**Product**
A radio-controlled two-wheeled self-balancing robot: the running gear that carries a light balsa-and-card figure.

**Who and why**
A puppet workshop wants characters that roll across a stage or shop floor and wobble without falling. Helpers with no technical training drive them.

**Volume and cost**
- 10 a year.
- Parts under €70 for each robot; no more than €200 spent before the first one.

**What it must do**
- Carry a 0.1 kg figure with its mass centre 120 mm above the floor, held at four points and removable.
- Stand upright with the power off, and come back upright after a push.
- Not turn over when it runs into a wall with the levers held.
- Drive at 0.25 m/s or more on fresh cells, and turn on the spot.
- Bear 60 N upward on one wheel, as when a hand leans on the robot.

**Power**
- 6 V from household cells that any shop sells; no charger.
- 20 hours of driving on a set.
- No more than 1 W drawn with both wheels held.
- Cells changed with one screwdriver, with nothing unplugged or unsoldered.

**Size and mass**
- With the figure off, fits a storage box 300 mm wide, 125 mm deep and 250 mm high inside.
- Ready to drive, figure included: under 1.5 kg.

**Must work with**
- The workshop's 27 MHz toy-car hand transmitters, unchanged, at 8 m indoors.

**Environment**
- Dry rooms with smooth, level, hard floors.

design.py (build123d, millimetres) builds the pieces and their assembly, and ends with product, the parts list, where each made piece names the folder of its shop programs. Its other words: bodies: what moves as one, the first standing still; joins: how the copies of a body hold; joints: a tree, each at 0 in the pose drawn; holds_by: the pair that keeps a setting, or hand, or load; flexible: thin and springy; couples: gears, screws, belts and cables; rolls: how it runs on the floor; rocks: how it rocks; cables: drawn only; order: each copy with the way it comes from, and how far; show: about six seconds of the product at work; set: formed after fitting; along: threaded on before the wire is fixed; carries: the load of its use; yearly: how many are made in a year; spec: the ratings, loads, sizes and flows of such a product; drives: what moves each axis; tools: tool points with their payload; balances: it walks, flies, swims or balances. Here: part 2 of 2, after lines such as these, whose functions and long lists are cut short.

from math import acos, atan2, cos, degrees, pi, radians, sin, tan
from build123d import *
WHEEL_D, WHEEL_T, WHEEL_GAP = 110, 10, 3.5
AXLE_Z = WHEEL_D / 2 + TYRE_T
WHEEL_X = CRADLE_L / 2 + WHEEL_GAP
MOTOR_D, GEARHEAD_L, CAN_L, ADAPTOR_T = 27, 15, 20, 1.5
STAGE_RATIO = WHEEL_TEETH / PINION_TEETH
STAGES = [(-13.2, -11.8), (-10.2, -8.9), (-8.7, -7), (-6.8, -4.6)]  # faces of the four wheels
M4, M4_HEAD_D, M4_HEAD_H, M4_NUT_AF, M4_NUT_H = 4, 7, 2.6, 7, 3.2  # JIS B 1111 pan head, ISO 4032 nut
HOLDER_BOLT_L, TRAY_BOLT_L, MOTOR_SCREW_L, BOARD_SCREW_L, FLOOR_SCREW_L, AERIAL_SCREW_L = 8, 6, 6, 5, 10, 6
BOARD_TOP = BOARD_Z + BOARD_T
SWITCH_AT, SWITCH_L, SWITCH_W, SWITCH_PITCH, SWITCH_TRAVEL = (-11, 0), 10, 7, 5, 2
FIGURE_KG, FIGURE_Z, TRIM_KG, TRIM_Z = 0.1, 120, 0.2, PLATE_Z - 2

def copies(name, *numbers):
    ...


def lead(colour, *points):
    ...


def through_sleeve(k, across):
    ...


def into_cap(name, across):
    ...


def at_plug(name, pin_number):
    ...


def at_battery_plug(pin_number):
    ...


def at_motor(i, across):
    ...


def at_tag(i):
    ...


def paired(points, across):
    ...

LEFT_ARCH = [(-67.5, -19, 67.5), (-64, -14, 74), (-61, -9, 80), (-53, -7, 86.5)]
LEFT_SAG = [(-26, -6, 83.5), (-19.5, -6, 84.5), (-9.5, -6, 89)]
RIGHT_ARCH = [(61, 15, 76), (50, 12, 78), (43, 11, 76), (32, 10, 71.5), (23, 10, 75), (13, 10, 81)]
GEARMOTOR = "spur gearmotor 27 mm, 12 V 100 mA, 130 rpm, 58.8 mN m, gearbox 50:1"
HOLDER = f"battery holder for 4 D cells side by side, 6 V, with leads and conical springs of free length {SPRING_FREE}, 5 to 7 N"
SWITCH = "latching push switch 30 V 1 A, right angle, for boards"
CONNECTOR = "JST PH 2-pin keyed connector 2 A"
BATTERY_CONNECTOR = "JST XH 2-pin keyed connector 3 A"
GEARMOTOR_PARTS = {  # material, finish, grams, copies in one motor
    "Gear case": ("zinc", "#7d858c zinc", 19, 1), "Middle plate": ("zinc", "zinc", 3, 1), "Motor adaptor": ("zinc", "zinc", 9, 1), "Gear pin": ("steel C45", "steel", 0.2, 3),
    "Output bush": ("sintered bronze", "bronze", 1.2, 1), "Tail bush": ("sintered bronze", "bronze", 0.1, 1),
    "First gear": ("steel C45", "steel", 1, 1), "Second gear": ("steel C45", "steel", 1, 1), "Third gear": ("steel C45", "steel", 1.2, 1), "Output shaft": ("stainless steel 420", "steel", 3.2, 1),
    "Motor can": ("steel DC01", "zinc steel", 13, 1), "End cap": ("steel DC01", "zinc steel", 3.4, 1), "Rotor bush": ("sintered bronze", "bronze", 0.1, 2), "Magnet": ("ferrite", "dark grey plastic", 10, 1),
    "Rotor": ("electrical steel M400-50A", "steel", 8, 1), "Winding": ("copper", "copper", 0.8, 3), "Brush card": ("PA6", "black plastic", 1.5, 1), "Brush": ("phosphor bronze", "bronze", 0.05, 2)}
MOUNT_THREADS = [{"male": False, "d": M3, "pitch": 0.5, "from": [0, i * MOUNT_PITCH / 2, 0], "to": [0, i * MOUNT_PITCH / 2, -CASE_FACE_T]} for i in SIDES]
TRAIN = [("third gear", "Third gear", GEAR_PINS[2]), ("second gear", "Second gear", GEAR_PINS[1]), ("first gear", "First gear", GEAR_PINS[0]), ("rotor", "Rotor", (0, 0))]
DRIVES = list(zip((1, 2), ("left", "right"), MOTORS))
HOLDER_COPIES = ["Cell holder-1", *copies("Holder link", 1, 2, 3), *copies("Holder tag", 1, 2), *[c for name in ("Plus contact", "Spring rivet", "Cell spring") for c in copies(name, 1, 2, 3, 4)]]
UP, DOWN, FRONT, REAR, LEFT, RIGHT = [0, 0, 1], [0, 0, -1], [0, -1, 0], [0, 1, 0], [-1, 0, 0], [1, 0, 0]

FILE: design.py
RUN, SWING = 500, 35


def gearmotor(n):
    return [f"{name}-{(n - 1) * count + k + 1}" for name, (*_, count) in GEARMOTOR_PARTS.items() for k in range(count)]


def put(what, way, travel):
    return {"put": what, "from": way, "travel": travel}


def male_m4(length):
    return [{"male": True, "d": M4, "pitch": 0.7, "from": [0, 0, 0], "to": [0, 0, -length]}]


product = {
    "name": "WobblyBot two-wheeled self-balancing robot",
    "yearly": 10,
    "pieces": {
        "Wheel disc": {"folder": "wheel_disc", "material": "MDF", "finish": "#c4b0a0 MDF"},
        "Tyre": {"folder": "tyre", "material": "rubber NR", "finish": "black rubber"},
        "Long angle": {"folder": "long_angle", "material": "aluminium 6063-T6", "finish": "aluminium"},
        "Base plate": {"folder": "base_plate", "material": "MDF", "finish": "#c4b0a0 MDF"},
        "Motor upright": {"folder": "motor_upright", "material": "aluminium 5052-H32", "finish": "aluminium"},
        "End strip": {"folder": "end_strip", "material": "steel DC01", "finish": "nickel"},
        "Strip insulator": {"folder": "strip_insulator", "material": "PET", "finish": "clear"},
        "Post": {"folder": "post", "material": "steel DC01", "finish": "nickel"},
        "Board tray": {"folder": "board_tray", "material": "steel DC01", "finish": "nickel"},
        "Foam pad": {"folder": "foam_pad", "material": "foam", "finish": "white foam"},
        "Receiver board": {"folder": "receiver_board", "material": "FR4", "finish": "green plastic"},
        "Aerial": {"folder": "aerial", "material": "spring steel", "finish": "tinned steel", "flexible": True},
        **{name: {"bought": GEARMOTOR, "material": material, "finish": finish, "grams": grams, **({"threads": MOUNT_THREADS} if name == "Gear case" else {})}
           for name, (material, finish, grams, _) in GEARMOTOR_PARTS.items()},
        "Cell holder": {"bought": HOLDER, "material": "ABS", "finish": "black plastic", "grams": 33},
        "Plus contact": {"bought": HOLDER, "material": "brass C260", "finish": "nickel", "grams": 0.5},
        "Spring rivet": {"bought": HOLDER, "material": "brass C260", "finish": "nickel", "grams": 0.2},
        "Cell spring": {"bought": HOLDER, "material": "spring steel", "finish": "nickel", "grams": 0.3, "flexible": True},
        "Holder link": {"bought": HOLDER, "material": "brass C260", "finish": "nickel", "grams": 0.8},
        "Holder tag": {"bought": HOLDER, "material": "brass C260", "finish": "nickel", "grams": 0.4},
        "D cell": {"bought": "D cell R20 zinc-carbon 1.5 V", "material": "steel", "finish": "tinned steel", "grams": 95},
        "Power switch": {"bought": SWITCH, "material": "PA6", "finish": "white plastic", "grams": 1},
        "Switch button": {"bought": SWITCH, "material": "ABS", "finish": "red plastic", "grams": 0.2},
        "Socket": {"bought": CONNECTOR, "material": "PA6", "finish": "white plastic", "grams": 0.15},
        "Plug": {"bought": CONNECTOR, "material": "PA6", "finish": "white plastic", "grams": 0.15},
        "Battery socket": {"bought": BATTERY_CONNECTOR, "material": "PA6", "finish": "white plastic", "grams": 0.25},
        "Battery plug": {"bought": BATTERY_CONNECTOR, "material": "PA6", "finish": "white plastic", "grams": 0.2},
        "Lead sleeve": {"bought": "heat-shrink sleeve 4.8 mm", "material": "rubber", "finish": "black rubber", "grams": 0.05},
        "Splice cap": {"bought": "heat-shrink splice cap 4.8 mm", "material": "rubber", "finish": "black rubber", "grams": 0.2},
        "Holder screw": {"bought": "JIS B1111 M4x8 pan head screw, cross recess", "material": "steel", "finish": "zinc steel", "threads": male_m4(HOLDER_BOLT_L)},
        "Tray screw": {"bought": "JIS B1111 M4x6 pan head screw, cross recess", "material": "steel", "finish": "zinc steel", "threads": male_m4(TRAY_BOLT_L)},
        "Nut": {"bought": "ISO4032 M4"},
        "Clinch nut": {"bought": "CLINCH M4"},
        "Motor screw": {"bought": f"ISO7045 M3x{MOTOR_SCREW_L}"},
        "Board screw": {"bought": f"ISO7045 M3x{BOARD_SCREW_L}"},
        "Floor screw": {"bought": f"ISO7045 M3x{FLOOR_SCREW_L}"},
        "Floor nut": {"bought": "ISO4032 M3"},
        "Aerial screw": {"bought": f"ISO7045 M2x{AERIAL_SCREW_L}"},
        "Aerial washer": {"bought": "ISO7089 M2"},
        "Aerial nut": {"bought": "ISO4032 M2"},
        "Standoff": {"bought": "STANDOFF M3x4"},
        "Washer": {"bought": "plain washer 3.7 x 8 x 0.5 to ISO 7089", "material": "steel", "finish": "zinc steel"},
        "Blind rivet": {"bought": "ISO 15977 blind rivet 3.2x8", "material": "aluminium 5052-H32", "finish": "aluminium", "set": True},
        "Foot rivet": {"bought": "ISO 15977 blind rivet 3.2x10", "material": "aluminium 5052-H32", "finish": "aluminium", "set": True},
    },
    "bodies": {
        "cradle": ["Base plate-1"],
        **{f"{side} wheel": [f"Wheel disc-{n}", f"Tyre-{n}", f"Output shaft-{n}"] for n, side, _ in DRIVES},
        **{f"{side} {body}": [f"{piece}-{n}"] for n, side, _ in DRIVES for body, piece, _ in TRAIN[:-1]},
        **{f"{side} rotor": [f"Rotor-{n}", *copies("Winding", 3 * n - 2, 3 * n - 1, 3 * n)] for n, side, _ in DRIVES},
        "button": ["Switch button-1"],
    },
    "joins": [
        *[[f"Wheel disc-{n}", f"{other}-{n}", "press"] for n in (1, 2) for other in ("Output shaft", "Tyre")],  # the tyre is stretched on
        *[[pad, "Cell holder-1", "glue"] for pad in copies("Foam pad", 1, 2, 3, 4)],
        *[[cell, "Cell holder-1", "rests"] for cell in copies("D cell", 1, 2, 3, 4)],  # each lies in its saddles, and its spring grips it with 3 N of friction, three times its weight
        *[[part, "Board tray-1", "press"] for part in copies("Standoff", 1, 2, 3, 4) + copies("Clinch nut", 1, 2)],  # self-clinching, in reamed holes: the sheet flows into their knurl
        *[[part, "Receiver board-1", "solder"] for part in ("Power switch-1", "Battery socket-1", *copies("Socket", 1, 2))],
    ],
    "joints": [
        *[{"name": f"{side} wheel", "type": "hinge", "on": "cradle", "moves": f"{side} wheel", "at": list(m.position), "axis": RIGHT} for _, side, m in DRIVES],
        *[{"name": f"{side} {body}", "type": "hinge", "on": "cradle", "moves": f"{side} {body}", "at": list((m * Pos(*at, -GEARHEAD_L if body == "rotor" else STAGES[2][0])).position), "axis": RIGHT}
          for _, side, m in DRIVES for body, _, at in TRAIN],
        {"name": "power button", "type": "slide", "on": "cradle", "moves": "button", "at": [*SWITCH_AT, BOARD_TOP + SWITCH_W / 2], "axis": RIGHT, "range": [0, SWITCH_TRAVEL], "holds_by": ["Switch button-1", "Power switch-1"]},
    ],
    "couples": [{"follows": f"{side} {body}", "drive": f"{side} {before}", "ratio": -STAGE_RATIO, "between": [f"{piece}-{n}", f"{mate}-{n}"]}
                for n, side, _ in DRIVES for (before, mate, _), (body, piece, _) in zip([("wheel", "Output shaft", None), *TRAIN], TRAIN)],
    # The gearmotors are rated 58.8 mN m at 100 mA, and 130 rpm at 12 V. A pendulum can't push harder than its righting moment, so each
    # runs behind a 56 ohm resistor: with less, a blocked wheel turns the cradle over. On 6 V each gives 35 mN m from rest (29 on 5.3 V),
    # falling to nothing at 360 degrees a second, and the peak for a moment at a reversal. It is a toy for smooth, level floors.
    "drives": [{"joint": f"{side} wheel", "by": [f"Motor can-{n}", f"Rotor-{n}"], "rated": 0.029, "peak": 0.0588, "speed": 360, "brake": False} for n, side, _ in DRIVES],
    # The figure stands on all four strips, and is never fitted without its trim weights, which stick under the base plate between the angles:
    # it takes 63 mN m of righting moment away, and they give 67 back. Neither is part of the lower unit
    "tools": [{"on": "End strip-1", "at": [0, 0, FIGURE_Z], "payload_kg": FIGURE_KG}, {"on": "Base plate-1", "at": [0, 0, TRIM_Z], "payload_kg": TRIM_KG}],
    "balances": True,  # as a pendulum, with no sensor or controller: 84 mN m of righting moment against 70 from two stalled motors
    "rolls": {"along": FRONT, "wheels": [["left wheel", "Tyre-1"], ["right wheel", "Tyre-2"]]},  # it also steers, by driving the wheels differently
    # The cradle swings about the wheels' axis and has no stop: 35 degrees at a start, 80 at a reversal, 100 if it runs into a wall; past 105 the floor bends the aerial aside
    "rocks": {"axis": RIGHT, "centre": [0, 0, AXLE_Z], "range": [-180, 180]},
    "carries": [{"on": copies("End strip", 1, 2, 3, 4), "newtons": 10 * FIGURE_KG}, {"on": ["Base plate-1"], "newtons": 10 * TRIM_KG}],
    # 6 V rail: four D cells in series, red and black leads to socket J1 (JST XH), a 350 mA resettable fuse, then the push switch, which stops both drives;
    # 0.07 A running, 0.16 A stalled, 0.25 A at a reversal.
    # 3.3 V rail: a zener from the 6 V rail, 10 mA, for the 27 MHz receiver and its decoder; the aerial is clamped on its terminal screw.
    # Left motor: H-bridge and 56 ohm resistor, socket J2, blue and green leads spliced to the motor's red and green.
    # Right motor: H-bridge and 56 ohm resistor, socket J3 with its pins crossed, yellow and white leads spliced to the motor's red and green.
    # Leads are 26 AWG (2 A); the motors' plugs (JST PH) bear 2 A, the battery's 3 A. There is no brake, encoder, sensor or fan, and no lead crosses a joint.
    "cables": [
        lead("red", at_motor(-1, 1), *through_sleeve(0, 1), *paired(LEFT_ARCH, 1), (-45, -5, 90), *through_sleeve(1, -1), *paired(LEFT_SAG, -1), (-0.5, -8, 93), *into_cap("left red", 1)),
        lead("#1fa58a", at_motor(-1, -1), *through_sleeve(0, -1), *paired(LEFT_ARCH, -1), (-45, -7, 90), *through_sleeve(1, 1), *paired(LEFT_SAG, 1), (2.5, -2.5, 97), *into_cap("left green", 1)),
        lead("blue", at_plug("left", 0), (10, -12, 84), (7.5, -11.5, 92.5), *into_cap("left red", -1)),
        lead("#1fa58a", at_plug("left", 1), (12, -10, 85), (11.5, -4, 95), *into_cap("left green", -1)),
        lead("red", at_motor(1, 1), (84, 21, 63.5), *through_sleeve(2, -1), *paired(RIGHT_ARCH, -1), (2, 5, 85), *into_cap("right red", 1)),
        lead("#1fa58a", at_motor(1, -1), (85.5, 22.5, 63), *through_sleeve(2, 1), *paired(RIGHT_ARCH, 1), (6, 10, 86), (0, 10, 89), *into_cap("right green", 1)),
        lead("yellow", at_plug("right", 0), (12, -3, 82.5), (0, 0, 84), *into_cap("right red", -1)),
        lead("white", at_plug("right", 1), (14, 0, 83.5), (0, 7, 83), *into_cap("right green", -1)),
        lead("black", at_tag(-1), (-74, 28, 43), (-74, 19, 53), (-69, 13, 59.5), (-62, 10, 62.5), (-48, 8, 66.5), (-36, 6, 68), (-29, 6, 70.5), (-22, 6, 76), (-12, 2, 81), (-3, -6, 84.5), at_battery_plug(0)),
        lead("red", at_tag(1), (74, 28, 43), (74, 20, 53), (68, 14, 60), (57, 10, 63), (38, 8, 65.5), (31, 2, 66.5), (34, -6, 65), (44, -13, 61), (46, -20, 61), (40, -25, 62), (32, -28, 65.5), (24, -29, 66.3), (0, -29, 66.3),
             (-22, -29, 66.3), (-29, -26, 65.5), (-32, -19, 59), (-35.5, -12, 54.5), (-39.5, -8, 58.5), (-40.5, -10, 65), (-35, -13, 71.5), (-27.5, -14, 74), (-14, -18, 77.5), (-6, -22, 82.5), (-4, -22.5, 89), (-1, -18, 93), (2, -12.5, 88), at_battery_plug(1)),
    ],
    "order": [
        {"put": ["Base plate-1"]},
        # The uprights are riveted with a bar through both pilot holes, which lines up the two shafts.
        put(copies("Motor upright", 1, 2), UP, 20), put(copies("Washer", 5, 6, 7, 8), DOWN, 10), put(copies("Foot rivet", 1, 2, 3, 4), UP, 20),
        # Every screw and nut but the tray's takes a drop of threadlocker of a kind that is safe on ABS.
        {"put": gearmotor(1), "path": [[20, 0, 0], [0, 0, 45]]}, put(copies("Motor screw", 1, 2), LEFT, 20),
        {"put": gearmotor(2), "path": [[-20, 0, 0], [0, 0, 45]]}, put(copies("Motor screw", 3, 4), RIGHT, 20),
        {"group": "battery box", "steps": [
            {"put": HOLDER_COPIES},
            put(copies("Holder screw", 1, 2), REAR, 12), put(copies("Strip insulator", 1, 2), FRONT, 15), put(copies("End strip", 1, 2), FRONT, 15), put(copies("Nut", 1, 2), FRONT, 15),
            put(copies("Holder screw", 3, 4), FRONT, 12), put(copies("Strip insulator", 3, 4), REAR, 15), put(copies("End strip", 3, 4), REAR, 15), put(copies("Nut", 3, 4), REAR, 15),
            # The holder's floor keeps the posts' nuts from turning.
            put(["Post-1"], FRONT, 15), put(["Nut-5"], REAR, 10), put(["Holder screw-5"], FRONT, 15),
            put(["Post-2"], REAR, 15), put(["Nut-6"], FRONT, 10), put(["Holder screw-6"], REAR, 15),
            put(copies("Foam pad", 1, 2), FRONT, 15), put(copies("Foam pad", 3, 4), REAR, 15)]},
        # Two screws centre the battery box between the wheels. With them out it lifts from between the angles, posts and all, and no rivet is drilled.
        put(["@battery box"], UP, 55), put(copies("Floor screw", 1, 2), UP, 35), put(copies("Washer", 9, 10), DOWN, 10), put(copies("Floor nut", 1, 2), DOWN, 10),
        put(["Long angle-1"], FRONT, 25), put(["Long angle-2"], REAR, 25),  # their sawn ends deburred; a cramp holds them on the pads for riveting
        put(copies("Washer", 1, 2, 3, 4), UP, 30), put(copies("Blind rivet", 1, 2, 3, 4), DOWN, 15),
        # Each cell goes in minus first, against its spring. For a change the two tray screws come out, and the tray is laid aside on its leads.
        put(copies("D cell", 2, 3), UP, 55), put(copies("D cell", 1, 4), UP, 45),
        {"group": "tray", "steps": [
            {"put": ["Board tray-1"]}, put(copies("Standoff", 1, 2, 3, 4), DOWN, 10), put(["Clinch nut-1"], REAR, 10), put(["Clinch nut-2"], FRONT, 10),
            {"group": "receiver", "steps": [
                {"put": ["Receiver board-1"]}, put(["Power switch-1", "Switch button-1"], UP, 10), put(["Battery socket-1", *copies("Socket", 1, 2)], UP, 10),
                put(["Aerial screw-1"], DOWN, 10), put(["Aerial-1"], UP, 15), put(["Aerial washer-1"], UP, 15), put(["Aerial nut-1"], UP, 15)]},
            put(["@receiver"], UP, 20), put(copies("Board screw", 1, 2, 3, 4), UP, 15)]},
        put(["@tray"], UP, 20), put(["Tray screw-1"], FRONT, 15), put(["Tray screw-2"], REAR, 15),
        put([*copies("Plug", 1, 2), "Battery plug-1"], UP, 15),
        put(copies("Lead sleeve", 1, 2, 3), UP, 20), put(copies("Splice cap", 1, 2, 3, 4), UP, 20),  # threaded on the leads and shrunk
        # Each wheel is pushed on with a flat block, until that meets the shaft's end; it pulls off by hand to reach the motor screws.
        *[step for n, way in ((1, LEFT), (2, RIGHT)) for step in (
            {"group": f"wheel {n}", "steps": [{"put": [f"Wheel disc-{n}"]}, put([f"Tyre-{n}"], way, 15)]}, put([f"@wheel {n}"], way, 20))],
    ],
    "show": [
        {"move": {"power button": SWITCH_TRAVEL}, "seconds": 0.4},
        {"move": {"roll": RUN / 10, "rock": -SWING}, "seconds": 0.5},
        {"move": {"roll": RUN / 2, "rock": SWING / 2}, "seconds": 0.8, "steady": True},
        {"move": {"roll": RUN, "rock": -SWING / 4}, "seconds": 0.9, "steady": True},
        {"move": {"roll": RUN * 0.9, "rock": SWING}, "seconds": 0.6},
        {"move": {"roll": RUN / 2, "rock": -SWING / 2}, "seconds": 0.8, "steady": True},
        {"move": {"roll": 0, "rock": SWING / 4}, "seconds": 0.9, "steady": True},
        {"move": {"rock": -SWING / 2}, "seconds": 0.5}, {"move": {"rock": SWING / 4}, "seconds": 0.5}, {"move": {"rock": 0}, "seconds": 0.4},
    ],
    "spec": {"grams": 950, "size": [2 * (WHEEL_X + WHEEL_T), 2 * AXLE_Z, None], "volts": 6, "watts": 1},
}
